Car body plants need a floor-mounted six-axis spot welding robot with its own servo welding gun. It must reach into a body shell from beside the line, place a weld, close the gun and move on, three shifts a day. It works among spatter, cooling-water splashes and wandering cables. Fitters must be able to change the gun and its worn lines without stripping the arm.

The robot bolts to existing riser plates with eight M20 bolts, at (±165, ±262) and (±228, ±200) mm from the pattern's centre. Its tool flange is ISO 9409-1-125-6-M10, and the gun takes 16 mm ISO 5821 caps. Robot controller and 500 V, 1,000 Hz weld inverter stand in separate cabinets. Cooling water arrives at 3 bar.

The maker assembles, machines, bends sheet and paints in house. Its suppliers offer forgings, castings in all common metals, weldments, mouldings, extrusions, gears, heat treatment, coatings and catalogue drive parts.

| Target | Value |
|---|---|
| Volume | 1,500 a year |
| Payload at the flange, gun included | 165 kg |
| Reach, first axis to wrist centre | 2,702 mm |
| Load moment about the wrist's bending axis | 900 N m |
| Speed | main axes 100°/s, wrist axes 150°/s |
| Turn about the base | full circle, with hard stops |
| Repeatability | ±0.3 mm |
| Weld force | 4,000 N |
| Gun opening | 130 mm |
| Mass with gun | at most 1,200 kg |
| Supply | 200 V three-phase, 5 kW |
| Protection | IP54 |
| Works cost, arm and gun | at most US$32,000 |

---

## What full reach asks of the shoulder and elbow

I set the shoulder 325 mm forward of the first axis, a 1,150 mm lower arm, and a wrist centre 1,225 mm along and 300 mm above the elbow. With the lower arm 76° forward, reach is 325 + 1,150 sin 76° + √(1,225² + 300²) = 2,702 mm. The flange lies 225 mm further out.

The payload alone then loads the shoulder with 165 × 9.81 × 2.60 = 4.2 kN m. The arm's own weight brings this to an estimated 8 to 9 kN m. At the elbow, payload gives 165 × 9.81 × 1.49 = 2.4 kN m, and own weight an estimated 1.1. Every kilogram at the wrist costs the elbow another 12 N m, so the arm beyond the elbow must be light.

## Three choices that settle the layout

| Question | Option | Result |
|---|---|---|
| Holding the shoulder | Motor alone | needs 8 to 9 kN m; a 4.4 kW motor at 201:1 gives 4.85 |
| | Counterweight 0.5 m behind | 4,800 / (9.81 × 0.5) = 980 kg, which breaks the mass limit |
| | **Gas spring** | 23 kN on a 0.210 m lever gives 4.8 kN m |
| Driving the wrist | B and T motors at the wrist | 20 kg more there: 0.25 kN m more on elbow and shoulder alike |
| | **Motors on the elbow** | concentric shafts; with the forearm level, the motors stand almost straight over the elbow axis |
| Weld lines past the elbow | Outside the forearm | they sweep round with the wrist and catch on the body |
| | **Through the shafts** | 47 mm clear bore |

The spring leaves the shoulder motor an estimated 3.3 kN m, as its force rises when compressed. S, L and U can then share one motor, and R, B and T a smaller one. The cost aim decides for these two sizes; lower holding current also helps the 5 kW supply.

## Six axes, two motor sizes

Repeatability points to cycloidal reducers with their own main bearings, rather than planetary units and separate bearings.

| Axis | Ratio | Rated N m | Static need, N m |
|---|---|---|---|
| S, base | 165 | 3,140 | none; acceleration only |
| L, shoulder | 201 | 4,850 | about 3,300 at full reach; an estimated 3,900 with the lower arm near 40° |
| U, elbow | 185 | 3,720 | about 3,500 |
| R, forearm roll | 110 | 980 | 900, and some 40 of own weight |
| B, bend | 123 | 1,000 | 900, and some 40 of own weight |
| T, tool roll | 90 | 620 | mostly acceleration |

For L, 28.4 N m × 201 × 0.85 = 4,850 N m. The motors turn at up to 4,000 rpm; T needs 265 / 6 × 90 = 3,975 rpm for its 265°/s.

R's bearing carries 900 + 165 × 9.81 × 0.445 = 1,620 N m of tilt, plus the wrist's weight. I specify 5,000 N m to cover acceleration.

A full circle cannot end on a fixed lug, because the stop's own width would cost angle. A dog on the turret therefore swings a pawl 20° aside against a urethane buffer, about 3° past either half turn.

## Getting two drives past a cable bore

Steel tubes of 80, 70 and 60 mm carry R, B and T through the forearm, round a fixed 50 mm guard tube. At the fork, bevel pairs turn B and T outward. Toothed belts in the two cheeks take them to the bend axis.

A 3:1 spur pair at each wrist motor slows the shafts. The root bevels then run at π × 0.105 × 1,325 / 60 = 7.3 m/s instead of 22. Cost decides for straight teeth over lapped spiral ones. Shims set each mesh.

## The gun

A 4 N m motor on a 5 mm ball screw presses with 2π × 4 × 0.9 / 0.005 = 4,500 N over a 150 mm stroke. Two aluminium side plates close the C between actuator and fixed electrode.

The electrode line lies 110 mm above the fixed shank's clamp. Bending there is 4,500 × 110 / 5,970 = 83 MPa. Soft copper yields near 70 MPa, so the fixed shank is aged CuCr1Zr; the moving one shares the alloy.

A laminate disc and glass-epoxy bushes insulate gun from flange. Slots in the cheeks let a key reach the flange bolts, so the gun comes off whole.

## What 1,500 a year makes sensible

Sand casting suits large hollow housings at this volume; dies of that size would not pay. It asks for 2° draft, 4 mm machining stock and openings for the cores.

| Pieces | Material | Process |
|---|---|---|
| Base | cast iron | sand cast, milled |
| Turret, lower arm | ductile iron | cored sand casting, milled |
| Elbow housing, forearm, fork, yoke | aluminium A356 | sand cast, T6, milled |
| Wrist motor plate | aluminium A356 | gravity die cast, milled |
| Gears | 16MnCr5 | turned, cut, case-hardened, ground |
| Wrist shafts | S355 tube | sawn, milled, ground |
| Gun plates and cheeks | 6061-T6 | cut from plate, drilled |
| Actuator housing | 6063-T6 | extruded, milled |
| Electrode shanks | CuCr1Zr | fixed: bent, aged, ground; moving: turned |

Iron is heavy but stiff, and stays at or below the elbow. Motors, reducers, gas spring, bearings, belts, ball screw, transformer and seals are bought.

## Lines that wear, and where they part

Power, signals and water enter at the rear of the base and rise through a 110 mm tube in the S axis. They pass outside the lower arm in clamps. A coupling on the elbow separates the gun's lines, so the stretch through the wrist can be changed alone. There the lines lie loose, with flares of 60 mm radius at the guard tube's ends and saddles of 50 mm radius at the yoke limiting their bend. Retaining compound alone would part the guard tube and its metal rear flare from earth, so a set screw in the tube's collar and one in the flare bite into the tube.

## Order of building

Base, S reducer and turret go first, then the lower arm. The gas spring is pinned empty and charged afterwards. Elbow and forearm follow. Wrist and gun are built on benches. The wrist goes on with its covers off, so the shaft keys can be watched as they enter: R, B, then T. Lines are drawn in once the gun is on.

## Check against the brief

| Target | Verdict |
|---|---|
| 1,500 a year | processes chosen for it; machine and assembly hours still to be worked out |
| 165 kg | not shown even with the load centred at the flange, where U holds an estimated 3.5 kN m of its reducer's 3.72; further out the elbow falls short, as below. Own weights, starts and stops to be tested |
| 2,702 mm | met |
| 900 N m | missed at the elbow: R and B have only some 4 and 6 % to spare at rest on a guessed own weight, so the wrist must be weighed, and U then sees about 4.0 kN m against its reducer's 3.72; L's slim margin is to be checked |
| Speed | met: slowest main axis 115°/s against 100, slowest wrist axis 175°/s against 150 |
| Full circle | met, ±180° |
| ±0.3 mm | to be tested |
| 4,000 N | met, 4,500 N |
| 130 mm | met, 150 mm |
| 1,200 kg | open until the arm is weighed: 1,075 kg estimated; about 1,095 with the stronger elbow reducer and its larger castings |
| 200 V, 5 kW | voltage met; mean power to be tested on a weld cycle |
| IP54 | to be tested |
| US$32,000 | not costed: parts and hours must be priced before release; shared motors, straight bevels and sand castings serve it |
| Floor, flange and cap interfaces | met: eight holes for M20 bolts at the given places, six M10 on a 125 mm circle, 16 mm caps |
| Water at 3 bar | not shown: at 9 litres a minute the hoses to the gun and back take 1.8 bar; flow through transformer and tips on the other 1.2 to be measured |

The elbow's motor can hold the load, with 28.4 × 185 × 0.85 = 4,470 N m, but the 3,720 N m reducer in the model below loses life if that pose is held often: before release U must take L's reducer, which gives 4.85 kN m and still turns at 4,000 × 6 / 201 = 119°/s. As that is 30 mm wider and 10 mm longer, the elbow housing, the lower arm's upper end and U's stops must grow to suit. It puts 13 kg more on the shoulder and the larger castings an estimated 7, so L then holds an estimated 3.9 + 0.54 + 0.15 = 4.6 kN m of its 4.85 with the load off centre; whether that is enough must be checked with the arm weighed and the spring's force measured.

Other weak spots are known. With gun lines fitted, R and T are kept to ±210° and B to ±125°, and the wrist's lines remain a wearing part. Chafed through, they could put 500 V on the arm amid cooling water, so I specify a weld inverter that trips on earth leakage, at 1,000 Hz too. Even so, no robot may ship until the lower arm, which the same 500 V passes, the fork, the yoke and the tool flange are bonded to earth, from which greased bearings now part them. How that bond follows L, R, B and T as they turn has still to be worked out; the model below doesn't have it. The sleeved bundle outside the arm bends tightly: its radius must be checked against the cables' limit over L's and U's travel, and the clamps moved if it is too small. Straight bevels may be loud at full speed; if measurement confirms it, lapped spiral ones must replace them. The fatigue strength of the castings, and of the fixed shank at its clamp, must be proved by test. Life on three shifts is open too: that of reducers and bearings must be calculated for a weld cycle, and that of the wrist's lines tested.

design.py (build123d, millimetres) builds the pieces and their assembly, and ends with product, the parts list, where each made piece names the folder of its shop programs. Part 1 of 6:

FILE: design.py
"""Six-axis spot welding robot, 165 kg payload and 2,702 mm reach, with a hollow forearm and a servo C-gun."""

import functools
import math
from bisect import bisect
from itertools import accumulate
from typing import NamedTuple

from build123d import *


X, Y, Z = Vector(1, 0, 0), Vector(0, 1, 0), Vector(0, 0, 1)
CUT = Mode.SUBTRACT

# ---------------------------------------------------------------- kinds of feature


def plane(at, way, across=None):
    """A work plane through a point, looking along way."""
    return Plane(Vector(at), x_dir=across or (Y if abs(way.X) > 0.9 else X), z_dir=way)


def seat(at, way, across=None):
    """The place of a piece whose own Z looks along way."""
    return plane(at, way, across).location


def circle(at, way, d, angles):
    """Points on a bolt circle."""
    face = plane(at, way)
    return [face.from_local_coords((d / 2 * math.cos(math.radians(a)), d / 2 * math.sin(math.radians(a)), 0)) for a in angles]


def spaced(count, first=None):
    """Even angles, straddling the axes unless the first is given."""
    return [(180 / count if first is None else first) + k * 360 / count for k in range(count)]


def leaning(radius, angle, y=0):
    """A point about a horizontal joint, leaning forward from upright."""
    return Vector(radius * math.sin(math.radians(angle)), y, radius * math.cos(math.radians(angle)))


class Facing(NamedTuple):
    """A round machined face: what stands up to high above it is taken off."""
    name: str
    at: Vector
    way: Vector
    d: float
    high: float = 10
    inner: float = 0


class Bore(NamedTuple):
    """A bore from its mouth down. With a lead-in chamfer it is a fit."""
    name: str
    at: Vector
    way: Vector
    d: float
    depth: float
    lead: float = 0.8


class Taper(NamedTuple):
    """An electrode's 1:10 socket from its mouth down."""
    name: str
    at: Vector
    way: Vector
    d: float
    depth: float


class Flat(NamedTuple):
    """A rectangular face, slot or pocket, given by the middle of its floor."""
    name: str
    at: Vector
    way: Vector
    long: float
    wide: float
    high: float = 10
    corner: float = 10


class Holes(NamedTuple):
    """Holes from their mouths down: "drill", "flat" (counterbore), "ream" or "tap"."""
    name: str
    points: list
    way: Vector
    d: float
    depth: float
    kind: str = "drill"
    pitch: float = 0


class Turned(NamedTuple):
    """A piece that is round about Z. Each step: diameter, from, to, and the last diameter if it tapers."""
    outside: list
    inside: list = ()
    edge: float = 0.5
    relief: tuple = ()  # a groove in the bore, for an O-ring or for a keyway to run out into
    bell: float = 0  # the radius of the bore's low mouth


class Strip(NamedTuple):
    """Bent sheet: its middle line in XZ, its width about y, its thickness and inner bend radius."""
    line: list
    y: float
    wide: float
    thick: float
    radius: float


class Shank(NamedTuple):
    """An electrode's tube, and the socket that takes its foot."""
    d: float
    socket: float
    deep: float


class Gear(NamedTuple):
    module: float
    teeth: int
    start: float
    end: float

    @property
    def tip(self):
        return self.module * (self.teeth + 2)


# ISO 4762 and ISO 273: pitch, head, key, clearance hole, counterbore
METRIC = {3: (0.5, 5.5, 2.5, 3.4, 6.5), 4: (0.7, 7, 3, 4.5, 8), 5: (0.8, 8.5, 4, 5.5, 10), 6: (1, 10, 5, 6.6, 11), 8: (1.25, 13, 6, 9, 14), 10: (1.5, 16, 8, 11, 18), 12: (1.75, 18, 10, 13.5, 20), 16: (2, 24, 14, 17.5, 26)}
WASHERS = {10: (10.5, 20, 2), 12: (13, 24, 2.5)}  # ISO 7089, 300 HV: bore, outside, thickness
# Under each bolt of the weld circuit
THICK_WASHERS = {8: (8.4, 21, 4), 10: (10.5, 25, 4)}  # DIN 7349: they press the copper with 60 and 71 MPa
DISC_SPRINGS = {8: (8.4, 18, 2), 10: (10.5, 23, 2.5)}  # DIN 6796, pressed flat: they follow it as it settles


class Bolts(NamedTuple):
    """Cap screws: the points under their heads, the way the heads look, and the thickness that they clamp."""
    frame: Location
    points: list
    way: Vector
    size: int
    length: float
    grip: float

    def down(self, depth):
        return [Vector(p) - self.way * depth for p in self.points]

    def washers(self):
        return [self.frame * seat(p, self.way) for p in self.down(WASHERS[self.size][2])]

    def clear(self, name):
        return Holes(name, self.down(0), self.way, METRIC[self.size][3], self.grip + 1)

    def clear_from_behind(self, name):
        return Holes(name, self.down(self.grip), -self.way, METRIC[self.size][3], self.grip + 1)

    def sunk(self, name, depth):
        return Holes(name, self.down(-depth), self.way, METRIC[self.size][4], depth, "flat")

    def tapped(self, name, depth=0):
        return Holes(name, self.down(self.grip), self.way, self.size, depth or self.length - self.grip + math.ceil(2 * METRIC[self.size][0]), "tap")


class Reducer(NamedTuple):
    """A cycloidal unit with its own main bearings. Z = 0 is the carrier's face; the case lies below it."""
    flange: float
    body: float
    carrier: float
    length: float
    flange_top: float
    flange_thick: float
    case_circle: float
    case_angles: list
    case_size: int
    carrier_circle: float
    carrier_angles: list
    carrier_size: int
    input: float
    ratio: float
    kg: tuple  # case, carrier, seal, input
    through: bool = False  # the carrier's bolts pass through it from behind
    tapped: bool = False  # the case is tapped from behind
    wall: float = 0  # closes the case behind a solid input
    tail: float = 0  # the carrier's diameter in a second seal, where the case is open behind


class Motor(NamedTuple):
    """An AC servo motor. Z = 0 is its flange's face; the shaft looks along +Z and the sockets lie on +X."""
    square: float
    flange: float
    stator: float
    brake: float
    length: float
    cap: float
    pilot: float
    circle: float
    size: int
    shaft: float
    shaft_end: float
    key: tuple  # width, and the keyway's reach from the axis (DIN 6885)
    kg: float


# ---------------------------------------------------------------- axes and pose

SHOULDER = Vector(325, 0, 650)
ARM_LENGTH, ELBOW_OFFSET, FOREARM_LENGTH, FLANGE_REACH = 1150, 300, 1225, 225
POSE_L, POSE_U, POSE_R, POSE_B = -32, -10, -8, 96

FLOOR = Location()
ARM = Pos(SHOULDER) * Rot(0, POSE_L, 0)
ELBOW = ARM * Pos(0, 0, ARM_LENGTH) * Rot(0, POSE_U, 0)
FOREARM = ELBOW * Pos(0, 0, ELBOW_OFFSET)
FORK = FOREARM * Pos(FOREARM_LENGTH, 0, 0) * Rot(POSE_R, 0, 0)
YOKE = FORK * Rot(0, POSE_B, 0)
GUN = YOKE * Pos(FLANGE_REACH, 0, 0)

STOCK, DRAFT = 4, 2  # on castings
EDGE_BREAK = 0.3  # on cut plates and on the machined faces of the large castings; it is cut but not drawn
SLIP = 0.04  # comes off a spigot or shaft that slides in
PRESS = 0.02  # goes onto one that is pressed against a shoulder
HEAVY_PRESS = 0.07  # goes onto one that holds by its grip
DRIVEN = 0.012  # goes onto a dowel: m6 in a reamed H7 hole
BONDED = 0.025  # comes off a pin that is set in retaining compound
BACKLASH, SEAL_WIDE = 0.08, 7
SHIM, RING_SHIM = 0.5, 2  # nominal; each is chosen to set its bevel gear's mesh
CONE = 0.1  # electrode tapers, ISO 1089

# ---------------------------------------------------------------- drives

PILOT, CASE_GAP = 5, 8  # a carrier's depth in its seat, and its height over the case
S_REDUCER = Reducer(440, 370, 340, 110, 55, 30, 408, spaced(16), 16, 310, [a for a in spaced(16) if abs(a - 180) > 20], 16, 180, 35.6, (22, 48, 0.1, 9.9), through=True, tail=340)
L_REDUCER = Reducer(325, 280, 250, 110, 37, 35, 303, spaced(24), 12, 214, [a + b for a in spaced(4, 0) for b in (-22, 0, 22)], 16, 56, 201, (19, 36.2, 0.08, 1.7), wall=10)
U_REDUCER = Reducer(295, 252, 222, 100, 32, 32, 274, spaced(24), 10, 184, spaced(12), 16, 56, 185, (15.4, 27, 0.07, 1.5), wall=10)
R_REDUCER = Reducer(250, 196, 180, 88, CASE_GAP, 72, 226, spaced(12), 10, 150, spaced(12), 10, 100, 36.75, (11, 9, 0.05, 1.9), through=True, tapped=True, tail=170)
B_REDUCER = Reducer(200, 164, 140, 65, 19, 20, 182, spaced(16), 8, 116, spaced(12), 10, 40, 41, (4.1, 6, 0.04, 0.85), wall=6)
T_REDUCER = Reducer(222, 182, 150, 66, 23, 25, 204, spaced(10), 8, 102, spaced(12), 8, 84, 15, (5.8, 5.7, 0.04, 1.5))
R_INPUT_SEAL, R_INPUT_END = 112, -5  # a seal at each end of R's input shuts its grease in
BIG_MOTOR = Motor(180, 18, 145, 195, 260, 124, 114.3, 200, 12, 35, 79, (10, 20.8), 24)
WRIST_MOTOR = Motor(130, 12, 120, 160, 205, 72, 110, 145, 8, 22, 48, (6, 13.8), 10)
GUN_MOTOR = Motor(80, 10, 90, 120, 150, 70, 70, 90, 6, 16, 30, (5, 10.3), 4)
SERVOS = ("S", "L", "U", "R", "B", "T", "Gun")
SHAFT_SHOULDER = 8  # from a motor's face
S_GEAR, S_PINION = Gear(3, 88, 0, 28), Gear(3, 19, 104, 134)
WHEEL = Gear(2.5, 63, 0, 20)  # 3:1 at each wrist motor keeps the shafts and bevel gears under 1,350 rpm
WHEEL_STEP = 26
T_PINION = Gear(2.5, 21, 22, 42)
B_PINION = Gear(2.5, 21, T_PINION.start + WHEEL_STEP, T_PINION.end + WHEEL_STEP)
R_PINION = Gear(2.5, 21, B_PINION.start + WHEEL_STEP, B_PINION.end + WHEEL_STEP)
T_GEAR, SIDE_PINION = Gear(2, 52, 0, 16), Gear(2, 26, 37, 55)
# Mitre gears: module, teeth, the front face's and the back's distance from the apex, the toe recess's diameter and floor
ROOT_MITRE, WRIST_MITRE = (5, 21, 39, 66, 80, 49), (3, 15, 15, 29, 29, 20)
BEARINGS = {"6004": (20, 42, 12), "6204": (20, 47, 14), "6813": (65, 85, 10), "6819": (95, 120, 13), "7202": (15, 35, 11)}
TUBE_WALL, R_TUBE, B_TUBE, T_TUBE, GUARD_TUBE = 3, 80, 70, 60, 50
TUBE_KEY, SHAFT_KEY, SCREW_KEY = (6, 4, 18, 2.2), (6, 6, 22, 3.5), (4, 4, 14, 2.5)  # DIN 6885: width, height, length, depth in the shaft
KEY_IN = 13  # from a shaft's end to the middle of its key
GUARD_WALL = 1.5
CABLE_WAY = GUARD_TUBE - 2 * GUARD_WALL  # the clear bore from the elbow to the gun

# ---------------------------------------------------------------- base and turret

FOOT, BASE_TOP, BOX_BACK, BOX_FRONT, BOX_HALF, BOX_TOP = 35, 170, -490, -340, 235, 228
ANCHORS = [(sx * x, sy * y, 0) for x, y in ((165, 262), (228, 200)) for sx in (1, -1) for sy in (1, -1)]  # for M20 floor bolts
PANEL, PANEL_THICK = Vector(BOX_BACK, 0, 114), 4
BOTTOM_RECESS, BOX_FLOOR = 10, 16
S_FACE = Vector(0, 0, BASE_TOP + S_REDUCER.flange_top + S_REDUCER.flange_thick)
SKIRT, DECK, HUB, DECK_RADIUS = 230, 298, 320, 228
S_MOTOR = Vector(-S_GEAR.module * (S_GEAR.teeth + S_PINION.teeth) / 2, 0, 403)
S_GEAR_SEAT = S_FACE + Z * 6
# The cable tube and a floor ring under the carrier turn with the turret, and close the S grease room without a running seal
S_BACK, S_TUBE, S_FLOOR_THICK, TUBE_NECK = S_FACE - Z * S_REDUCER.length, 120, 8, 26
L_FACE, L_MOTOR, BARREL_NEAR, BARREL_FAR, BARREL = -160, -115, -178, 36, 178
L_FLANGE = L_FACE - L_REDUCER.flange_top - L_REDUCER.flange_thick
CHIN_DROP, PIN_RISE, PIN_FACE, BALANCER_Y, PIN = 245, 720, -318, -358, 45
CHIN = SHOULDER - Z * CHIN_DROP
EYE_WIDE = 70
PIN_END = BALANCER_Y - EYE_WIDE / 2 - 0.5
L_DOG, U_DOG = leaning(205, -57, L_FLANGE), leaning(188, 180)
L_LUGS, U_LUGS = (35, -133), (76, -72)  # angles of the hard stops
STOP_FOOT, STOP_DEEP, BUFFER = 36, 38, (40, 60, 30)  # a stop pin's seat, and the bore, outside and length of its urethane sleeve
# The S stop: the turret's dog swings a pawl aside until it meets a buffer, about three degrees past either half turn
PAWL_PIVOT, PAWL_HUB, PAWL_NOSE, PAWL_LONG, PAWL_SWING = Vector(-430, 0, BOX_TOP + 2), 33, 12, 155, 20
PAWL_FLANK = math.degrees(math.asin((PAWL_HUB - PAWL_NOSE) / PAWL_LONG))
S_BUFFERS = [PAWL_PIVOT + Vector(110, s * (PAWL_HUB + BUFFER[1] / 2)).rotate(Axis.Z, s * (PAWL_SWING - PAWL_FLANK)) for s in (1, -1)]
DOG_REACH, DOG_HALF = 305, 16
HATCH = Vector(250, 112, 412)  # closes the turret's core hole

# ---------------------------------------------------------------- lower arm and elbow

ARM_TOP = Vector(0, 0, ARM_LENGTH)
U_FACE, U_MOTOR, ARM_OUTER, CUP_FLOOR = -150, -20, -262, -185
U_FLANGE = U_FACE + U_REDUCER.flange_top + U_REDUCER.flange_thick
CORE_HOLES = [Vector(0, -152, 480), Vector(0, -146, 820)]  # on the arm's inner side
POSTS, POST_FACE, RAIL_Y, RAIL_THICK = (820, 960), -292, -416, 12
ARM_CLAMPS = (310, 865)
FRONT_PADS = [(300, -246, 148), (440, -223, 140)]  # on the arm's front, for its rating plates: height, side, top
FRONT_RIB = (-204, -180, 690, 1060, 130)  # on the arm's front, under the elbow: its sides, its ends, its top
TOP_PAD = Vector(160, 0, 182)  # on the gear case, for a user's equipment
RAIL_HEAD = [(46, POSTS[1] + 24, 20), (-6, 1060, 60), (10, 1220, 60), (72, 1268, 20), (32, 1318, 20), (-110, 1298, 20), (-122, 1096, 30), (-46, 1010, 60)]  # keeps the conduit off the elbow
GEARCASE, MOTOR_FACE, PLATE_FACE, CASE_WALL, CASE_FRONT = 174, 90, 115, 198, 225
MOTOR_CIRCLE = WHEEL.module * (WHEEL.teeth + R_PINION.teeth)
T_MOTOR, B_MOTOR, R_MOTOR = circle((MOTOR_FACE, 0, 0), X, MOTOR_CIRCLE, spaced(3, 90))
T_WHEEL_X = MOTOR_FACE + SHAFT_SHOULDER + T_PINION.start
B_WHEEL_X, R_WHEEL_X = T_WHEEL_X + WHEEL_STEP, T_WHEEL_X + 2 * WHEEL_STEP
U_AXIS = Vector(0, 0, -ELBOW_OFFSET)  # the elbow housing is drawn about the forearm's line
FOREARM_FLANGE, FOREARM_PILOT = 25, 170
BOLT_RING = CASE_FRONT - 42  # the back of the thick ring that the forearm's bolts go into

# ---------------------------------------------------------------- wrist

R_FACE, B_APEX, T_APEX, ROOT_FRONT = -445, -340, -320, -225  # from the wrist centre
FOREARM_END = FOREARM_LENGTH + R_FACE - R_REDUCER.flange_top - R_REDUCER.flange_thick
CHEEK_IN, CHEEK_OUT, CHEEK, COVER_HIGH, COVER_WALL = 135, 160, 92, 46, 5
B_FLANGE = -CHEEK_IN + B_REDUCER.flange_top + B_REDUCER.flange_thick
T_FACE, LOBE_FACE, YOKE_BACK = 208, 130, 104
T_FLANGE = T_FACE - T_REDUCER.flange_top - T_REDUCER.flange_thick
T_GEAR_SEAT = T_FACE - T_REDUCER.length - 6
SIDE_Y = T_GEAR.module * (T_GEAR.teeth + SIDE_PINION.teeth) / 2
ROOT_SHOULDER, WRIST_SHOULDER, CROSS_SHAFT, STUB = 70, 32, 20, 27  # from the apex to the first bearing; a shaft's end past the second
WRIST_SPAN = CHEEK_OUT - SIDE_Y
PULLEY_D, PULLEY_TEETH, PULLEY_LONG, BELT_WIDE, BELT_BACK = 80.1, 32, 28, 20, 2.6  # HTD 8M, ISO 13050
B_ROLLER, T_ROLLER, ROLLER_D, ECCENTRIC = Vector(B_APEX / 2, 20), Vector(T_APEX / 2, 21.5), 80, 5  # tension rollers on the belts' backs, in mid setting
CHEEK_FACES = [seat(way * CHEEK_OUT, way) for way in (-Y, Y)]
WINDOW = Vector(-330, 25, -104)
FORK_PORTS, YOKE_PORTS = [(Vector(-300, 0, 95), Z), (Vector(-258, -40, -88), -Z)], [(Vector(0, 95, 56), Z), (Vector(-56, 95, 0), -X)]  # grease in and out of the bevel rooms
SLEEVE_D = 55
SADDLE_SEAT, SADDLE_RADIUS, SADDLE_WIDE = 108, 50, 60  # a saddle on each side of the yoke's bore limits the bend of the gun's lines at any angle of B
YOKE_BOSS = Vector(76, -73, 90)  # takes a user's cable bracket
FLANGE_CIRCLE, FLANGE_D, FLANGE_BORE, FLANGE_PIN = 125, 160, 80, 10  # ISO 9409-1-125-6-M10

# ---------------------------------------------------------------- gun

TIP_Z, MOVING_TIP, FIXED_TIP, STROKE = 148, 1080, 1134, 150  # from the flange
PLATE_IN, PLATE_OUT, BRACKET_OUT = 35, 55, 70
INSULATOR, DRUM_END, LUG_END = 8, 70, 140
HOOD_BACK, ACTUATOR_BACK, ACTUATOR_FRONT, ACTUATOR_HALF, ACTUATOR_ROOM, BLOCK_SEAT = 118, 232, 695, 52, 82, 84
ACTUATOR_TOP = TIP_Z + ACTUATOR_HALF
GUN_MOTOR_X, BLOCK_END, NUT_X, HOLDER_X, HOLDER_END = 280, 365, 530, 820, 915
SCREW_SHOULDER = BLOCK_END + 0.3  # the screw's bearings stand proud, so that the retainer clamps them
SCREW_BACK, SCREW_END, LOCK_NUT = 314, 12, (15, 25, 8)
LOCK_NUT_X = SCREW_SHOULDER - 2 * BEARINGS["7202"][2] - LOCK_NUT[2]
GUIDE_ROD, GUIDE_LONG, GUIDE_DEEP, GUIDES = 16, 360, 20, [(28, 28), (-28, -28)]
FIXED_X, FIXED_BEND, ARM_BLOCK_TOP, ARM_BLOCK_BOTTOM = 1244, 64, 38, -205
MOVING, FIXED = Shank(22, 21.5, 25), Shank(40, 39.5, 54)
SHANK_ALLOY = "copper CuCr1Zr"  # CW106C (C18150), age-hardened
ELECTRODE_BORE, NOSE, CAP_FLOOR, TIP_WEAR = 12, 34, 10.5, 12  # NOSE and CAP_FLOOR: back from the tip, to the shank and to the cap's water room
TRANSFORMER = (215, 505, 700, -305, -125)  # back, rectifier, front, bottom, top
LOWER_LUG, UPPER_LUG, BAR_THICK, BAR_WIDE = -285, -185, 10, 50
HOLDER_LUG, LINK_PAD, SHUNT_PAD = Vector(880, 0, 50), Vector(920, 0, -120), 30  # the middles and the length of the faces that the shunt is bolted to
BAR_RISE = (Vector(810, 0, LOWER_LUG - BAR_THICK / 2), Vector(900, 0, ARM_BLOCK_BOTTOM - BAR_THICK / 2))
# Earth leads run from studs on the rectifier's case to the far cheek, the far side plate and the bus bar; the pressed dowels bond the rest of the frame
CASE_EARTHS = [(Vector(560, PLATE_OUT - 2, -230), Y), (Vector(640, PLATE_OUT - 2, -230), Y), (Vector(660, -32, TRANSFORMER[3]), -Z)]
CHEEK_EARTH, PLATE_EARTH = Vector(300, BRACKET_OUT, -90), Vector(640, PLATE_OUT, -90)
BAR_UNDER = Y.cross(BAR_RISE[1] - BAR_RISE[0]).normalized()
BAR_EARTH = (BAR_RISE[0] + BAR_RISE[1]) / 2 + BAR_UNDER * BAR_THICK / 2

# ---------------------------------------------------------------- cable clamps

CONDUIT, CLAMP_RISE, CLAMP_SPAN, CLAMP_FOOT = 74, 48, 112, 8
BASE_CLAMP, BASE_CLAMP_RISE, BUNDLE = seat((-250, 0, BOX_FLOOR), Z), 55, 44  # in reach of the connector opening
GUN_CLAMP, GUN_CLAMP_RISE, GUN_BUNDLE, GUN_BRACKET_THICK = seat((300, 0, -415), -Z), 30, 25, 5
DRESS, DRESS_HALF, DRESS_SOCKET, DRESS_PLUG = Vector(-60, 223, -20), 35, 60, 70  # the coupling at which the wrist's cables and hoses come off
DRESS_WATER = [(-15, -20), (15, -20)]  # its feed and return ports
POST_TOP, SHELF_THICK = Vector(-190, -212, 550), 8
SHELF_WAY = Vector(math.cos(math.radians(25)), -math.sin(math.radians(25)), 0)
BELLY_PAD, FLANK_PAD = Vector(350, 0, -100), Vector(168, 180, -75)
# The wrist's lines are held by a clamp behind the coupling and by a gland in the gun's adapter, and slide freely between them
DRESS_CLAMP, DRESS_CLAMP_RISE = seat((-250, FLANK_PAD.Y + SHELF_THICK, DRESS.Z), Y), GUN_CLAMP_RISE
GROMMET, GROMMET_SQUEEZE, GROMMET_WAY, GROMMET_PLATE = (GUN_BUNDLE, 46, 30), 1.5, 34, 4
# Each clamp: its link's frame, the middle of its foot, the way it stands up, and the way the bundle runs
CLAMPS = [
    (FLOOR, POST_TOP, Z, -X),
    (FLOOR, Vector(60, -400, HUB + SHELF_THICK), Z, SHELF_WAY),
    *[(ARM, Vector(0, RAIL_Y - RAIL_THICK, z), -Y, Z) for z in ARM_CLAMPS],
    (FOREARM, BELLY_PAD, -Z, Y),
    (FOREARM, FLANK_PAD, Y, -X),
]
CLAMP_SCREWS = [Bolts(frame, [at + up * CLAMP_FOOT + up.cross(run) * s * CLAMP_SPAN / 2 for s in (1, -1)], up, 8, 16 if frame is FLOOR else 20, CLAMP_FOOT) for frame, at, up, run in CLAMPS]

# ---------------------------------------------------------------- connector plate

POWER_SOCKETS, SIGNAL_SOCKET, WELD_SOCKET = [PANEL + Y * y for y in (-20, -74)], PANEL + (0, -128, 32), PANEL + (0, -135, -48)
POWER_SHELL, SIGNAL_SHELL, SHELL_WIDE = 130, 83, 32  # between the screws of heavy-duty shells 24B and 10B
SHELLS = [(seat(at - X * PANEL_THICK, -X, Z), span) for at, span in zip((*POWER_SOCKETS, SIGNAL_SOCKET), (POWER_SHELL, POWER_SHELL, SIGNAL_SHELL))]
HOSE_GLANDS, HOSE, GLAND_THREAD = [PANEL + (-PANEL_THICK, -183, z) for z in (-58, -22)], 12, (20, 1.5, 14)  # the hoses pass unbroken, so that no water joint lies in the base
EARTHS, ELBOW_EARTH = [PANEL + (0, -178, z) for z in (22, 58)], Vector(85, FLANK_PAD.Y + SHELF_THICK, 52)
BATTERY_LID, LID_WINDOW, LID_LAP = PANEL + (-PANEL_THICK, 111, 0), (87, 60), 14  # board and battery come out on a lid of their own
BOARD, BOARD_SIZE, BOARD_HOLES, STANDOFF = BATTERY_LID + (0, 33, 0), (100, 110, 1.6), (90, 100), 12
BATTERY, BATTERY_SIZE = BATTERY_LID + (0, -56, -22), (18, 52, 34)
BOARD_PLANE = plane(BOARD + X * (STANDOFF - PANEL_THICK), X)
BOARD_POINTS = [BOARD_PLANE.from_local_coords((u * BOARD_HOLES[0] / 2, v * BOARD_HOLES[1] / 2, 0)) for u in (1, -1) for v in (1, -1)]

# ---------------------------------------------------------------- screws
# Class 12.9. In steel and iron they are torqued in full; on aluminium, copper and laminate to 40 kN (M12), 28 kN (M10) and 17 kN (M8).
# All go in with locking compound, which also seals those that break into a grease room.


def case_bolts(frame, unit, face, way, length):
    return Bolts(frame, circle(Vector(face) - way * unit.flange_top, way, unit.case_circle, unit.case_angles), way, unit.case_size, length, unit.flange_thick)


def carrier_bolts(frame, unit, face, way, length, grip=0):
    heads = Vector(face) + way * (-unit.length if unit.through else grip)
    return Bolts(frame, circle(heads, way, unit.carrier_circle, unit.carrier_angles), -way if unit.through else way, unit.carrier_size, length, grip or unit.length)


def motor_bolts(frame, motor, places, length):
    heads = [(place * Pos(p)).position for place in places for p in circle((0, 0, -motor.flange), Z, motor.circle, spaced(4))]
    return Bolts(frame, heads, -Plane(places[0]).z_dir, motor.size, length, motor.flange)


def weld_bolts(points, way, size, length, bars=1):
    """At points on a copper bar. Each head lies on a disc spring and a thick washer."""
    stack = THICK_WASHERS[size][2] + DISC_SPRINGS[size][2]
    return Bolts(GUN, [Vector(p) + way * stack for p in points], way, size, length, stack + bars * BAR_THICK)


def bar_holes(name, bolts, below=0):
    """Through a bar of the weld circuit that has so many more bars below it."""
    return Holes(name, bolts.down(bolts.grip - (below + 1) * BAR_THICK), bolts.way, METRIC[bolts.size][3], BAR_THICK + 1)


def shell_holes(span):
    return [Vector(u * span / 2, v * SHELL_WIDE / 2, 4) for u in (1, -1) for v in (1, -1)]


def clamp_holes(bundle):
    return [Y * s * (bundle / 2 + 8) for s in (1, -1)]


def placed(place, points):
    return [(place * Pos(p)).position for p in points]


def both_sides(points, y, size, length, grip):
    return [Bolts(GUN, [(x, s * y, z) for x, z in points], Y * s, size, length, grip) for s in (-1, 1)]


S_MOTOR_PLACE = seat(S_MOTOR, -Z, -X)
L_MOTOR_PLACE = seat(SHOULDER + Y * L_MOTOR, -Y, -X)
U_MOTOR_PLACE = seat(U_AXIS + Y * U_MOTOR, -Y, -X)
WRIST_MOTOR_PLACES = [seat(p, X, Vector(0, p.Y, p.Z)) for p in (R_MOTOR, B_MOTOR, T_MOTOR)]
GUN_MOTOR_PLACE = seat((GUN_MOTOR_X, 0, TIP_Z), X, -Z)
COVER_POINTS = [(x, s * (CHEEK - 11)) for x in (B_APEX + 15, B_APEX / 2, -15) for s in (1, -1)] + [(CHEEK - 11, 0), (B_APEX - CHEEK + 8, 0)]
ACTUATOR_CORNERS = [(s * 44, TIP_Z + t * 44) for s in (1, -1) for t in (1, -1)]
WASHER = 3
ROOT_CIRCLE, TRUNNION_CIRCLE, COLLAR_CIRCLE, WELD_CIRCLE = 132, 100, 66, 64
ROOT_SPIGOT, ROOT_FLANGE = 118, 144  # of the three bevel cartridges in the fork's root
FOREARM_GRIP, R_CASE_GRIP = (FOREARM_FLANGE + WASHERS[size][2] for size in (12, 10))

S_CASE_BOLTS = case_bolts(FLOOR, S_REDUCER, S_FACE, Z, 55)
S_CARRIER_BOLTS = carrier_bolts(FLOOR, S_REDUCER, S_FACE, Z, 140)
L_CASE_BOLTS = case_bolts(ARM, L_REDUCER, Y * L_FACE, Y, 55)
L_CARRIER_BOLTS = carrier_bolts(FLOOR, L_REDUCER, SHOULDER + Y * L_FACE, Y, 55, 27)
U_CASE_BOLTS = case_bolts(FOREARM, U_REDUCER, U_AXIS + Y * U_FACE, -Y, 55)
U_CARRIER_BOLTS = carrier_bolts(ARM, U_REDUCER, ARM_TOP + Y * U_FACE, -Y, 55, U_FACE - CUP_FLOOR)
R_CASE_BOLTS = Bolts(FOREARM, circle(X * (FOREARM_END - R_CASE_GRIP), X, R_REDUCER.case_circle, R_REDUCER.case_angles), -X, R_REDUCER.case_size, 40, R_CASE_GRIP)
R_CARRIER_BOLTS = carrier_bolts(FORK, R_REDUCER, X * R_FACE, X, 110)
B_CASE_BOLTS = case_bolts(YOKE, B_REDUCER, -Y * CHEEK_IN, -Y, 35)
B_CARRIER_BOLTS = carrier_bolts(FORK, B_REDUCER, -Y * CHEEK_IN, -Y, 30, 15)
T_CASE_BOLTS = case_bolts(YOKE, T_REDUCER, X * T_FACE, X, 40)
T_CARRIER_BOLTS = carrier_bolts(YOKE, T_REDUCER, X * T_FACE, X, 20, 8)
S_MOTOR_BOLTS = motor_bolts(FLOOR, BIG_MOTOR, [S_MOTOR_PLACE], 35)
L_MOTOR_BOLTS = motor_bolts(FLOOR, BIG_MOTOR, [L_MOTOR_PLACE], 35)
U_MOTOR_BOLTS = motor_bolts(FOREARM, BIG_MOTOR, [U_MOTOR_PLACE], 35)
WRIST_MOTOR_BOLTS = motor_bolts(FOREARM, WRIST_MOTOR, WRIST_MOTOR_PLACES, 25)
GUN_MOTOR_BOLTS = motor_bolts(GUN, GUN_MOTOR, [GUN_MOTOR_PLACE], 20)
BOTTOM_SCREWS = Bolts(FLOOR, circle(Z * (BOTTOM_RECESS - 2), Z, 384, spaced(6)), -Z, 6, 12, 2)
BASE_CLAMP_SCREWS = Bolts(FLOOR, placed(BASE_CLAMP * Pos(0, 0, -8), clamp_holes(BUNDLE)), -Z, 6, 20, 8)
GUN_CLAMP_SCREWS = Bolts(GUN, placed(GUN_CLAMP * Pos(0, 0, -GUN_BRACKET_THICK), clamp_holes(GUN_BUNDLE)), Z, 6, 16, GUN_BRACKET_THICK)
GUN_BRACKET_SCREWS = Bolts(GUN, [(382, y, TRANSFORMER[3] - GUN_BRACKET_THICK) for y in (-20, 20)], -Z, 8, 20, GUN_BRACKET_THICK)
DRESS_PLATE_SCREWS = Bolts(FOREARM, [(FLANK_PAD.X, FLANK_PAD.Y + SHELF_THICK, z) for z in (14, 54)], Y, 8, 25, SHELF_THICK)
DRESS_SCREWS = Bolts(FOREARM, [(DRESS.X + DRESS_SOCKET / 2 + 10, FLANK_PAD.Y, DRESS.Z + z) for z in (-22, 22)], -Y, 6, 20, SHELF_THICK)
DRESS_CLAMP_SCREWS = Bolts(FOREARM, placed(DRESS_CLAMP * Pos(0, 0, -SHELF_THICK), clamp_holes(GUN_BUNDLE)), -Y, 6, 20, SHELF_THICK)
GROMMET_SCREWS = Bolts(GUN, [(DRUM_END + GROMMET_PLATE, 0, z) for z in (-35, 35)], X, 6, 20, GROMMET_PLATE)
PANEL_SCREWS = Bolts(FLOOR, [PANEL + (-PANEL_THICK, y, z) for y in (-210, -70, 70, 210) for z in (-94, 94)], -X, 6, 12, PANEL_THICK)
SOCKET_SCREWS = Bolts(FLOOR, [p for place, span in SHELLS for p in placed(place, shell_holes(span))] + circle(WELD_SOCKET - X * (PANEL_THICK + 4), X, WELD_CIRCLE, spaced(4)), -X, 4, 8, 4)
BOARD_SCREWS = Bolts(FLOOR, [p + X * BOARD_SIZE[2] for p in BOARD_POINTS], X, 3, 8, BOARD_SIZE[2])
STRAP_SCREWS = Bolts(FLOOR, [BATTERY + (1, 0, z) for z in (-28, 28)], X, 4, 5, 1)
BATTERY_LID_SCREWS = Bolts(FLOOR, [BATTERY_LID + (-PANEL_THICK, y, s * (LID_WINDOW[1] + LID_LAP / 2)) for y in (-80, 0, 80) for s in (1, -1)], -X, 4, 8, PANEL_THICK)
TUBE_SCREWS = Bolts(FLOOR, circle(Z * (HUB + 6), Z, 144, spaced(4)), Z, 6, 16, 6)
S_FLOOR_SCREWS = Bolts(Pos(S_BACK), circle(-Z * S_FLOOR_THICK, Z, 200, spaced(8)), -Z, 6, 20, S_FLOOR_THICK)
S_GEAR_SCREWS = Bolts(Pos(S_GEAR_SEAT), circle(Z * 14, Z, 158, spaced(8)), Z, 8, 25, 14)
POST_SCREWS = Bolts(FLOOR, [(-60, y, DECK + SHELF_THICK) for y in (-168, -214)], Z, 10, 25, SHELF_THICK)
SHELF_SCREWS = Bolts(FLOOR, [(x, y, HUB + SHELF_THICK) for x, y in ((-12, -172), (38, -178), (10, -214))], Z, 10, 45, HUB + SHELF_THICK - DECK)
PIN_PLACES = [seat(CHIN + Y * PIN_FACE, -Y), ARM * seat((0, PIN_FACE, PIN_RISE), -Y)]
PIN_SCREWS = [Bolts(place, circle(Z * (PIN_FACE - PIN_END + 4), Z, 24, spaced(2, 0)), Z, 8, 20, 4) for place in PIN_PLACES]
LID_CIRCLE = 104
HATCH_SCREWS = Bolts(FLOOR, circle(HATCH + Y * 2, Y, LID_CIRCLE, spaced(4)), Y, 6, 12, 2)
LID_SCREWS = Bolts(ARM, [p for at in CORE_HOLES for p in circle(at + Y * 2, Y, LID_CIRCLE, spaced(4))], Y, 6, 12, 2)
CAP_SEAT = ARM_TOP + Y * (ARM_OUTER + 8)
CAP_SCREWS = Bolts(ARM, circle(CAP_SEAT - Y * 2, Y, 232, spaced(4)), -Y, 5, 12, 2)
RAIL_BOLTS = Bolts(ARM, [(x, RAIL_Y - RAIL_THICK, z) for z in POSTS for x in (-30, 30)], -Y, 10, 150, POST_FACE - RAIL_Y + RAIL_THICK)
PLATE_BOLTS = Bolts(FOREARM, circle(X * MOTOR_FACE, X, 312, (0, 30, 60, 120, 150, 180)) + [Vector(MOTOR_FACE, y, -128) for y in (-58, 58)], -X, 10, 40, PLATE_FACE - MOTOR_FACE)
PLATE_DOWELS = circle(X * PLATE_FACE, X, 312, (15, 165))
FOREARM_BOLTS = Bolts(FOREARM, circle(X * (CASE_FRONT + FOREARM_GRIP), X, 264, spaced(12)), X, 12, 55, FOREARM_GRIP)
KEEPER_SCREWS = Bolts(FOREARM, circle(X * (CASE_WALL - 1.5), X, 132, spaced(6)), -X, 3, 8, 1.5)
S_PINION_SCREW = Bolts(S_MOTOR_PLACE, [Z * (SHAFT_SHOULDER + S_PINION.end - 10)], Z, 8, 70, 0)
L_INPUT_SCREW, U_INPUT_SCREW = Bolts(L_MOTOR_PLACE, [Z * 135], Z, 8, 70, 0), Bolts(FOREARM * U_MOTOR_PLACE, [Z * 110], Z, 8, 45, 0)
PINION_SCREWS = [Bolts(FOREARM * place, [Z * (SHAFT_SHOULDER + gear.end + WASHER)], Z, 8, length, 0) for place, gear, length in zip(WRIST_MOTOR_PLACES, (R_PINION, B_PINION, T_PINION), (70, 45, 20))]
COLLAR_LONG = 29
MOUTH_SCREWS = Bolts(FOREARM, circle(X * (MOTOR_FACE - COLLAR_LONG), X, COLLAR_CIRCLE, spaced(3, 30)), -X, 5, 35, COLLAR_LONG)
FORK_NOSE, T_RING_HUB = FORK * seat(X * ROOT_FRONT, X), (72, 82)  # the T ring's bearing lies so far from its apex
NOSE_BEARING = [T_APEX + x - ROOT_FRONT for x in T_RING_HUB]
NOSE_SCREWS = Bolts(FORK_NOSE, circle(Z * 8, Z, 92, spaced(4)), Z, 5, 16, 8)
NOSE_CARTRIDGE_SCREWS = Bolts(FORK_NOSE, circle(Z * (7 + SHIM), Z, ROOT_CIRCLE, spaced(4)), Z, 6, 20, 7 + SHIM)
NOSE_PROUD = 0.1  # the bearing stands out of its seat, so that the keeper clamps it
NOSE_KEEPER_SCREWS = Bolts(FORK_NOSE, circle(Z * (NOSE_BEARING[0] - KEEPER_SCREWS.grip), Z, 102, spaced(4, 0)), -Z, 3, 8, KEEPER_SCREWS.grip + NOSE_PROUD)
ROOT_SCREWS = [Bolts(FORK, circle((x, s * (CHEEK_OUT - 7), 0), Y * s, ROOT_CIRCLE, spaced(4)), Y * s, 6, 20, 7 + SHIM) for x, s in ((B_APEX, -1), (T_APEX, 1))]
TRUNNION_SCREWS = Bolts(FORK, circle(Y * (CHEEK_OUT - 2), Y, TRUNNION_CIRCLE, spaced(6)), Y, 6, 20, 7 + SHIM)
B_DOWELS, CHEEK_DOWEL = circle(-Y * CHEEK_IN, Y, 80, spaced(2, 0)), (8, 30)
DOWEL_MOUTHS = [Vector(p.X, -CHEEK_OUT, p.Z) for p in B_DOWELS]  # plugged, so that no dowel walks into the pulley
COVER_SCREWS = [Bolts(FORK, [(x, s * (CHEEK_OUT + COVER_HIGH - 8), z) for x, z in COVER_POINTS], Y * s, 6, 50, COVER_HIGH - 8) for s in (-1, 1)]
ROLLER_SCREWS = [Bolts(FORK, [(face * Pos(at + (ECCENTRIC, 0, PULLEY_LONG))).position], way, 8, 45, PULLEY_LONG) for face, at, way in zip(CHEEK_FACES, (B_ROLLER, T_ROLLER), (-Y, Y))]
WINDOW_SCREWS = Bolts(FORK, circle(WINDOW - Z * 2, Z, LID_CIRCLE, spaced(4)), -Z, 6, 12, 2)
PULLEY_SCREW = Bolts(FLOOR, [Z * (PULLEY_LONG + 2)], Z, 6, 16, 0)
SIDE_PINION_PLACE = YOKE * seat((WRIST_SPAN, SIDE_Y, 0), X)
SADDLE_SCREWS = Bolts(YOKE, [(SADDLE_SEAT - 18, y, z) for z in (76, -76) for y in (-20, 20)], -X, 6, 30, 18)
T_GEAR_TURN = Rot(0, 0, 180 / T_GEAR.teeth)  # a gap faces the pinion
T_GEAR_SCREWS = Bolts(YOKE * seat(X * T_GEAR_SEAT, -X) * T_GEAR_TURN, circle(Z * 10, Z, 71, spaced(6)), Z, 5, 20, 10)
FLANGE_BOLTS = Bolts(GUN, circle(X * 35, X, FLANGE_CIRCLE, spaced(6)), X, 10, 50, 35)
LUG_BOLTS = both_sides([(x, z) for x in (88, 122) for z in (-75, 5)], BRACKET_OUT, 12, 35, BRACKET_OUT - PLATE_OUT)
BRACKET_BOLTS = both_sides([(376, -88), (469, -88), (376, -30), (469, -30)], BRACKET_OUT, 12, 35, BRACKET_OUT - PLATE_OUT)
TRANSFORMER_BOLTS = both_sides([(290, -141), (385, -141), (480, -141)], BRACKET_OUT, 12, 35, BRACKET_OUT - PLATE_OUT)
ACTUATOR_BOLTS = both_sides([(390 + 85 * k, 26) for k in range(3)], PLATE_OUT, 12, 40, PLATE_OUT - PLATE_IN)
ARM_BLOCK_BOLTS = both_sides([(x, z) for x in (1174, 1248) for z in (-184, -110)], PLATE_OUT, 12, 40, PLATE_OUT - PLATE_IN)
BLOCK_SCREWS = both_sides([(325, TIP_Z + z) for z in (-28, 28)], ACTUATOR_HALF, 8, 20, ACTUATOR_HALF - BLOCK_SEAT / 2 + 0.1)
HOOD_SCREWS = Bolts(GUN, [(HOOD_BACK - 3, y, z) for y, z in ACTUATOR_CORNERS], -X, 6, 130, ACTUATOR_BACK - HOOD_BACK + 3)
GLAND_SCREWS = Bolts(GUN, [(ACTUATOR_FRONT + 23, y, z) for y, z in ACTUATOR_CORNERS], X, 6, 35, 23)
COUPLING_COVER_SCREWS = Bolts(GUN, [(GUN_MOTOR_X + x, 0, ACTUATOR_TOP + 8) for x in (-10, 70)], Z, 5, 16, 8)
RETAINER_SCREWS = Bolts(GUN, circle((SCREW_SHOULDER + 3, 0, TIP_Z), X, 48, spaced(4, 0)), X, 5, 12, 3.3)
NUT_SCREWS = Bolts(GUN * seat((NUT_X, 0, TIP_Z), X), circle((0, 0, 0), Z, 47, spaced(4, 0)), -Z, 5, 45, 34)
SLIT = Flat("clamp slit", Vector(FIXED_X - 12, 0, ARM_BLOCK_TOP - 40), Z, 130, 2, 41, 0.5)
SHANK_BOLTS = Bolts(GUN, [(FIXED_X + x, PLATE_IN, ARM_BLOCK_TOP - 14) for x in (-29, 29)], Y, 10, 60, PLATE_IN + SLIT.wide / 2)
# Two dowels a side in each joint of the gun's frame, reamed with the tips aligned in a jig: where they stand, and the joint's face
LUG_DOWELS, BRACKET_DOWELS = ([(105, -62), (105, -4)], PLATE_OUT), ([(376, -59), (520, -59)], PLATE_OUT)
ACTUATOR_DOWELS, ARM_BLOCK_DOWELS = ([(430, 26), (660, 26)], PLATE_IN), ([(1211, -170), (1211, -85)], PLATE_IN)
FRAME_DOWEL = (10, 30)
BLOCK_DOWELS, BLOCK_DOWEL = ([(341, TIP_Z)], BLOCK_SEAT / 2), (10, 24)  # one a side leads the weld's thrust from the bearing block into the housing
BUS_BOLTS = weld_bolts([(x, 0, LOWER_LUG - BAR_THICK) for x in (725, 755)], -Z, 10, 35)
BUS_END_BOLTS = weld_bolts([(x, 0, ARM_BLOCK_BOTTOM - BAR_THICK) for x in (1196, 1224)], -Z, 10, 35)
LINK_BOLTS = weld_bolts([(750, y, UPPER_LUG + BAR_THICK) for y in (-12, 12)], Z, 8, 35)
SHUNT_BOLTS = [weld_bolts([at + way * BAR_THICK + Y * y for y in (-12, 12)], way, 8, length, bars) for at, way, length, bars in ((LINK_PAD, Z, 40, 2), (HOLDER_LUG, -Z, 35, 1))]

# ---------------------------------------------------------------- lofted skins


def section(x, y0, y1, z0, z1, n, mid, slope, side):
    """The outline across X at x: y0 to y1 wide at height mid, z0 to z1 high. n: 2 an ellipse, 3 full, 6 nearly square; (above, below) if they differ. Both halves lean in from mid by slope, the draft."""
    y, half, edges = (y0 + y1) / 2, (y1 - y0) / 2, []
    for high, power in zip((z1 - mid, z0 - mid), n if isinstance(n, tuple) else (n, n)):
        if abs(high) < 1e-6:
            edges.append(Edge.make_line((x, y1, mid), (x, y0, mid)))
            continue
        lean = min(slope * abs(high), 0.6 * half)
        turns = [k * math.pi / 400 for k in range(401)]
        rise = [abs(math.sin(t)) ** (2 / power) if 0 < k < 400 else 0 for k, t in enumerate(turns)]
        fine = [Vector(x, y + (half - lean * r) * math.copysign(abs(math.cos(t)) ** (2 / power), math.cos(t)), mid + high * r) for t, r in zip(turns, rise)]
        run = [0, *accumulate((b - a).length for a, b in zip(fine, fine[1:]))]
        spots = [(bisect(run, s := run[-1] * k / 12) - 1, s) for k in range(1, 12)]
        points = [fine[0], *(fine[i] + (fine[i + 1] - fine[i]) * ((s - run[i]) / (run[i + 1] - run[i])) for i, s in spots), fine[-1]]
        ways = [Vector(0, -lean, way * high).normalized() * (run[-1] / 12) for way in (1, -1)]
        edges.append(Edge.make_spline(points, ways, parameters=list(range(13)), scale=False))
    return Wire([edges[side < 0], Edge.make_line((x, y0, mid), (x, y1, mid))] if side else edges)


def rounded(s, depth, how):
    """Rows that close the end s over depth: a "dome", a barrel about "y" or "z" (which narrows at its tip, for draft), or "flat" with an edge of that radius."""
    x, y0, y1, z0, z1, n, mid = s
    y, out = (y0 + y1) / 2, []
    for f in (0.12, 0.2, 0.3, 0.4, 0.5, 0.6, 0.7, 0.8, 0.87, 0.93, 0.97, 0.99, 1):
        fy, fz = {"dome": (f, f), "y": (1, f), "z": (f, 1 - (1 - f) ** 4 * 1.3), "flat": (1, 1)}[how]
        edge = abs(depth) * (1 - f) * (how == "flat")
        out.append((x + depth * (1 - math.sqrt(1 - f * f)), y + (y0 - y) * fy + edge, y + (y1 - y) * fy - edge, mid + (z0 - mid) * fz + edge, mid + (z1 - mid) * fz - edge, n, mid))
    return out

def even(rows):
    """Rows at even steps, on curves that pass through the given ones and never overshoot them: a loft through uneven sections bulges."""
    flat = [(*r[:5], *(r[5] if isinstance(r[5], tuple) else (r[5], r[5])), r[6]) for r in rows]
    steps = [math.hypot(b[0] - a[0], max(abs(v - u) for u, v in zip(a[1:5], b[1:5]))) for a, b in zip(flat, flat[1:])]
    rates = [[(v - u) / h for u, v in zip(a, b)] for a, b, h in zip(flat, flat[1:], steps)]
    slopes = [rates[0], *([2 * p * q / (p + q) if p * q > 0 else 0 for p, q in zip(a, b)] for a, b in zip(rates, rates[1:])), rates[-1]]
    out, count = [], min(max(round(sum(steps) / 15), 20), 40)
    for i in range(count):
        s, k = i * sum(steps) / (count - 1), 0
        while k < len(steps) - 1 and s > steps[k]:
            s, k = s - steps[k], k + 1
        t, h = s / steps[k], steps[k]
        r = [(1 + 2 * t) * (1 - t) ** 2 * a + t * (1 - t) ** 2 * h * p + t * t * (3 - 2 * t) * b + t * t * (t - 1) * h * q for a, b, p, q in zip(flat[k], flat[k + 1], slopes[k], slopes[k + 1])]
        out.append((*r[:5], (r[5], r[6]), r[7]))
    return out


def laid(rows, wall, start, end, past):
    rows = [(*r[:5], r[5] if len(r) > 5 else 2.5, r[6] if len(r) > 6 else (r[3] + r[4]) / 2) for r in rows]
    if wall:
        slope = lambda k, i: (rows[min(k + 1, len(rows) - 1)][i] - rows[max(k - 1, 0)][i]) / (rows[min(k + 1, len(rows) - 1)][0] - rows[max(k - 1, 0)][0])
        rows = [(r[0], *(r[i] + wall * math.hypot(1, slope(k, i)) * (1 if i % 2 else -1) for i in range(1, 5)), *r[5:]) for k, r in enumerate(rows)]
    for way, how in ((1, start), (-1, end)):
        first, rest = (rows[0], rows[1:]) if way > 0 else (rows[-1], rows[-2::-1])
        first = (first[0] + way * (wall if how else -past * bool(wall)), *first[1:])
        rows = ((rounded(first, way * max(how[0] - wall, 1), how[1]) if how else [first]) + rest)[::way]
    return even(rows)


def body(rows, wall=0.0, start=None, end=None, side=0, past=1.0, draft=1.5, at=Plane.XY):
    """A smooth solid along X through rows (x, y0, y1, z0, z1, n, mid); n and mid may be left off; mid = z0 (a flat bottom) is for solid bodies with square or dome ends only.
    start, end: (depth, "dome", "y", "z" or "flat") closes that end inside the first or last x, round or with an edge radius, and the next row lies further in than depth; None cuts it square and leaves it open.
    With wall: the room inside, which runs past an open end. side: 1 or -1 gives only what lies above or below mid; a room then reaches 1 past it, so that a half shell is the one less the other. at: where X, Y and Z lie."""
    rows = [(*r[:6], r[6] - side * bool(wall)) for r in laid(rows, wall, start, end, past)]
    near = [(rows[max(k - 1, 0)], rows[min(k + 1, len(rows) - 1)]) for k in range(len(rows))]
    steep = [min(math.hypot(1, max(abs(b[1] - a[1]), abs(b[2] - a[2])) / (b[0] - a[0])), 4) for a, b in near]
    return Solid.make_loft([at * section(*r, math.tan(math.radians(draft)) * s, side) for r, s in zip(rows, steep)])


# ---------------------------------------------------------------- modelling steps


def rounded_path(points, closed=True):
    """Lines through (u, v) points; a third number rounds that corner."""
    spots, turns = [Vector(p[0], p[1]) for p in points], []
    for k, (point, spot) in enumerate(zip(points, spots)):
        if len(point) < 3:
            turns.append([spot])
            continue
        back, on = (spots[k - 1] - spot).normalized(), (spots[(k + 1) % len(spots)] - spot).normalized()
        half = math.radians(back.get_angle(on)) / 2
        reach = point[2] / math.tan(half)
        turns.append([spot + back * reach, spot + (back + on).normalized() * (point[2] / math.sin(half) - point[2]), spot + on * reach])
    edges = []
    for turn, following in zip(turns, turns[1:] + [turns[0] if closed else turns[-1]]):
        if len(turn) > 1:
            edges.append(Edge.make_three_point_arc(*turn))
        if (following[0] - turn[-1]).length > 1e-6:
            edges.append(Edge.make_line(turn[-1], following[0]))
    return Wire(edges)


def outline(points):
    area = sum(a[0] * b[1] - a[1] * b[0] for a, b in zip(points, [*points[1:], points[0]]))
    return Face(rounded_path(points if area > 0 else points[::-1]))


def oblong(u0, u1, v0, v1, *corner):
    return [(u0, v0, *corner), (u1, v0, *corner), (u1, v1, *corner), (u0, v1, *corner)]


def square(side, *corner):
    return oblong(-side / 2, side / 2, -side / 2, side / 2, *corner)


def pad(points, face, thick, taper=0, mode=Mode.ADD):
    """Sketches an outline on a work plane and extrudes it."""
    with BuildSketch(face) as sketch:
        add(outline(points))
    return extrude(sketch.sketch, thick, dir=face.z_dir, taper=taper, mode=mode)


def rod(at, way, d, long, mode=Mode.ADD):
    with BuildSketch(plane(at, way)) as sketch:
        Circle(d / 2)
    return extrude(sketch.sketch, long, dir=way, mode=mode)


def spin(points, at=(0, 0, 0), way=Z, mode=Mode.ADD):
    """Sketches (radius, height) points and revolves them about way."""
    face = plane(at, way)
    with BuildSketch(Plane(face.origin, face.x_dir, -face.y_dir)) as sketch:
        add(outline(points))
    return revolve(sketch.sketch, Axis(face.origin, way), mode=mode)


def lean(high):
    return high * math.tan(math.radians(DRAFT))


def boss(top, way, d, high, edge=4, mode=Mode.ADD):
    """A cast boss from its top down: drafted, crowned and rounded."""
    return spin([(0, -high), (d / 2 + lean(high), -high + lean(d / 2)), (d / 2, 0, edge), (0, lean(d / 2))], top, way, mode)


def mound(points, face, high, edge, mode=Mode.ADD):
    """A cast block that rises from the parting: drafted, with its top edges rounded."""
    block = pad(points, face, high, DRAFT, Mode.PRIVATE).solid()
    add(block.fillet(edge, block.faces().sort_by(Axis(face.origin, face.z_dir))[-1].edges()), mode=mode)


def contour(part):
    """The half section of a turned piece, outside and inside, each from its low end up, with its edges broken."""
    sides = []
    for steps, out in ((part.outside, 1), (part.inside, -1)):
        points = []
        for k, (d, start, end, *last) in enumerate(steps):
            r0, r1 = d / 2, (last[0] if last else d) / 2
            before = steps[k - 1] if k else None
            after = steps[k + 1] if k + 1 < len(steps) else None
            opens = out * (r0 - before[3 if len(before) > 3 else 0] / 2) > part.edge if before else start == part.outside[0][1]
            closes = out * (r1 - after[0] / 2) > part.edge if after else end == part.outside[-1][2]
            mouth = part.bell if part.bell and out < 0 and not k else part.edge
            points += [(r0 - out * mouth, start), (r0, start + mouth)] if opens and part.edge and not last else [(r0, start)]
            points += [(r1, end - part.edge), (r1 - out * part.edge, end)] if closes and part.edge and not last else [(r1, end)]
        sides.append([p for p, q in zip(points, [None, *points]) if p != q])
    return sides


def on_bell(part, start, end):
    """Whether the bell's arc joins these two points of the bore, and runs out level at the second."""
    return part.bell > 0 and math.isclose(math.dist(start, end) ** 2, 2 * part.bell * (start[0] - end[0]))


def turn(part, way=Z):
    outer, inner = contour(part)
    low, high = outer[0][1], outer[-1][1]
    inner = inner or [(0, low), (0, high)]
    top = [(0, high), (0, inner[-1][1])] if inner[-1][1] < high else []
    bottom = [(0, inner[0][1]), (0, low)] if inner[0][1] > low else []
    if part.bell:
        k = next(k for k, pair in enumerate(zip(inner, inner[1:])) if on_bell(part, *pair))
        (r0, z0), (r1, z1) = inner[k:k + 2]
        inner[k:k + 2] = [(r1, z1 - part.bell * (r0 - r1) / (z1 - z0), part.bell)]
    spin(outer + top + inner[::-1] + bottom, way=way)
    if part.relief:
        rod(way * part.relief[1], way, part.relief[0], part.relief[2] - part.relief[1], CUT)


def pitch_of(holes):
    return holes.pitch or METRIC[holes.d][0]


def pilot_of(holes):
    """The drill under a tap or reamer: its diameter and depth."""
    if holes.kind == "tap":
        return round(holes.d - pitch_of(holes) + 0.01, 1), holes.depth + 2 * pitch_of(holes)
    return (round(holes.d - 0.3, 1) if holes.d < 13 else round(holes.d) - 0.5, holes.depth + 0.5) if holes.kind == "ream" else (holes.d, holes.depth)


def machine(cuts):
    """Takes the machined features off the piece that is being built."""
    for cut in cuts:
        if isinstance(cut, Facing):
            spin(oblong(cut.inner / 2, cut.d / 2, 0, cut.high), cut.at, cut.way, CUT)
        elif isinstance(cut, Bore):
            mouth = [(cut.d / 2, -cut.lead), (cut.d / 2 + cut.lead, 0)] if cut.lead else [(cut.d / 2, 0)]
            spin([(0, -cut.depth), (cut.d / 2, -cut.depth), *mouth, (0, 0)], cut.at, cut.way, CUT)
        elif isinstance(cut, Taper):
            spin([(0, -cut.depth), ((cut.d - CONE * cut.depth) / 2, -cut.depth), (cut.d / 2, 0), (0, 0)], cut.at, cut.way, CUT)
        elif isinstance(cut, Flat):
            pad(oblong(-cut.long / 2, cut.long / 2, -cut.wide / 2, cut.wide / 2, cut.corner), plane(cut.at, cut.way), cut.high, mode=CUT)
        else:
            d, depth = pilot_of(cut)
            pilot = [(d / 2, -cut.depth), (d / 2, -depth)] if depth > cut.depth else []
            point = 0 if cut.kind == "flat" else d / 2 * math.tan(math.radians(20))
            tool = spin([(0, 0), (cut.d / 2, 0), (cut.d / 2, -cut.depth), *pilot, (0, -depth - point)], mode=Mode.PRIVATE)
            add([tool.moved(seat(p, cut.way)) for p in cut.points], mode=CUT)


def fold(strip):
    """Extrudes a bent strip: both faces lie half a thickness off its middle line."""
    spots = [Vector(*p) for p in strip.line]
    ways = [(b - a).normalized() for a, b in zip(spots, spots[1:])]
    faces = []
    for side in (1, -1):
        points = []
        for spot, a, b in zip(spots, [ways[0], *ways], [*ways, ways[-1]]):
            corner = spot + Z.cross(a + b) * (side * strip.thick / 2 / (1 + a.dot(b)))
            bend = a.cross(b).Z * side
            points.append((corner.X, corner.Y) if abs(bend) < 1e-9 else (corner.X, corner.Y, strip.radius + strip.thick * (bend < 0)))
        faces.append(points)
    pad(faces[0] + faces[1][::-1], plane((0, strip.y + strip.wide / 2, 0), -Y), strip.wide)


def tooth_angle(module, teeth, radius):
    """Half the angle of a 20 degree involute tooth at a radius."""
    pitch, pressure = module * teeth / 2, math.radians(20)
    roll = math.acos(min(pitch * math.cos(pressure) / radius, 1))
    return (math.pi * module / 2 - BACKLASH) / (2 * pitch) + math.tan(pressure) - pressure - math.tan(roll) + roll


def hob(gear):
    """Cuts the gaps of a spur gear, with a tooth on +X."""
    pitch = gear.module * gear.teeth / 2
    root, over = pitch - 1.25 * gear.module, gear.tip / 2 + 0.3
    form = max(pitch * math.cos(math.radians(20)), pitch - 0.85 * gear.module)
    gap = lambda r: math.pi / gear.teeth - tooth_angle(gear.module, gear.teeth, r)
    polar = lambda r, a: Vector(r * math.cos(a), r * math.sin(a))
    foot = gap(form) - (0.47 if gear.teeth < 20 else 0.4) * gear.module / root
    edges = [Edge.make_line(polar(root, -foot), polar(root, foot)), Edge.make_three_point_arc(polar(over, -gap(over)), polar(over, 0), polar(over, gap(over)))]
    for s in (1, -1):
        edges.append(Edge.make_spline([polar(r, s * gap(r)) for r in (form + (over - form) * (k / 4) ** 1.5 for k in range(5))]))
        edges.append(Edge.make_tangent_arc(polar(root, s * foot), Y * s, polar(form, s * gap(form))))
    with BuildSketch(Plane.XY.offset(gear.start)) as gaps:
        with PolarLocations(0, gear.teeth, 180 / gear.teeth):
            add(Face(Wire(edges)))
    extrude(gaps.sketch, gear.end - gear.start, dir=Z, mode=CUT)
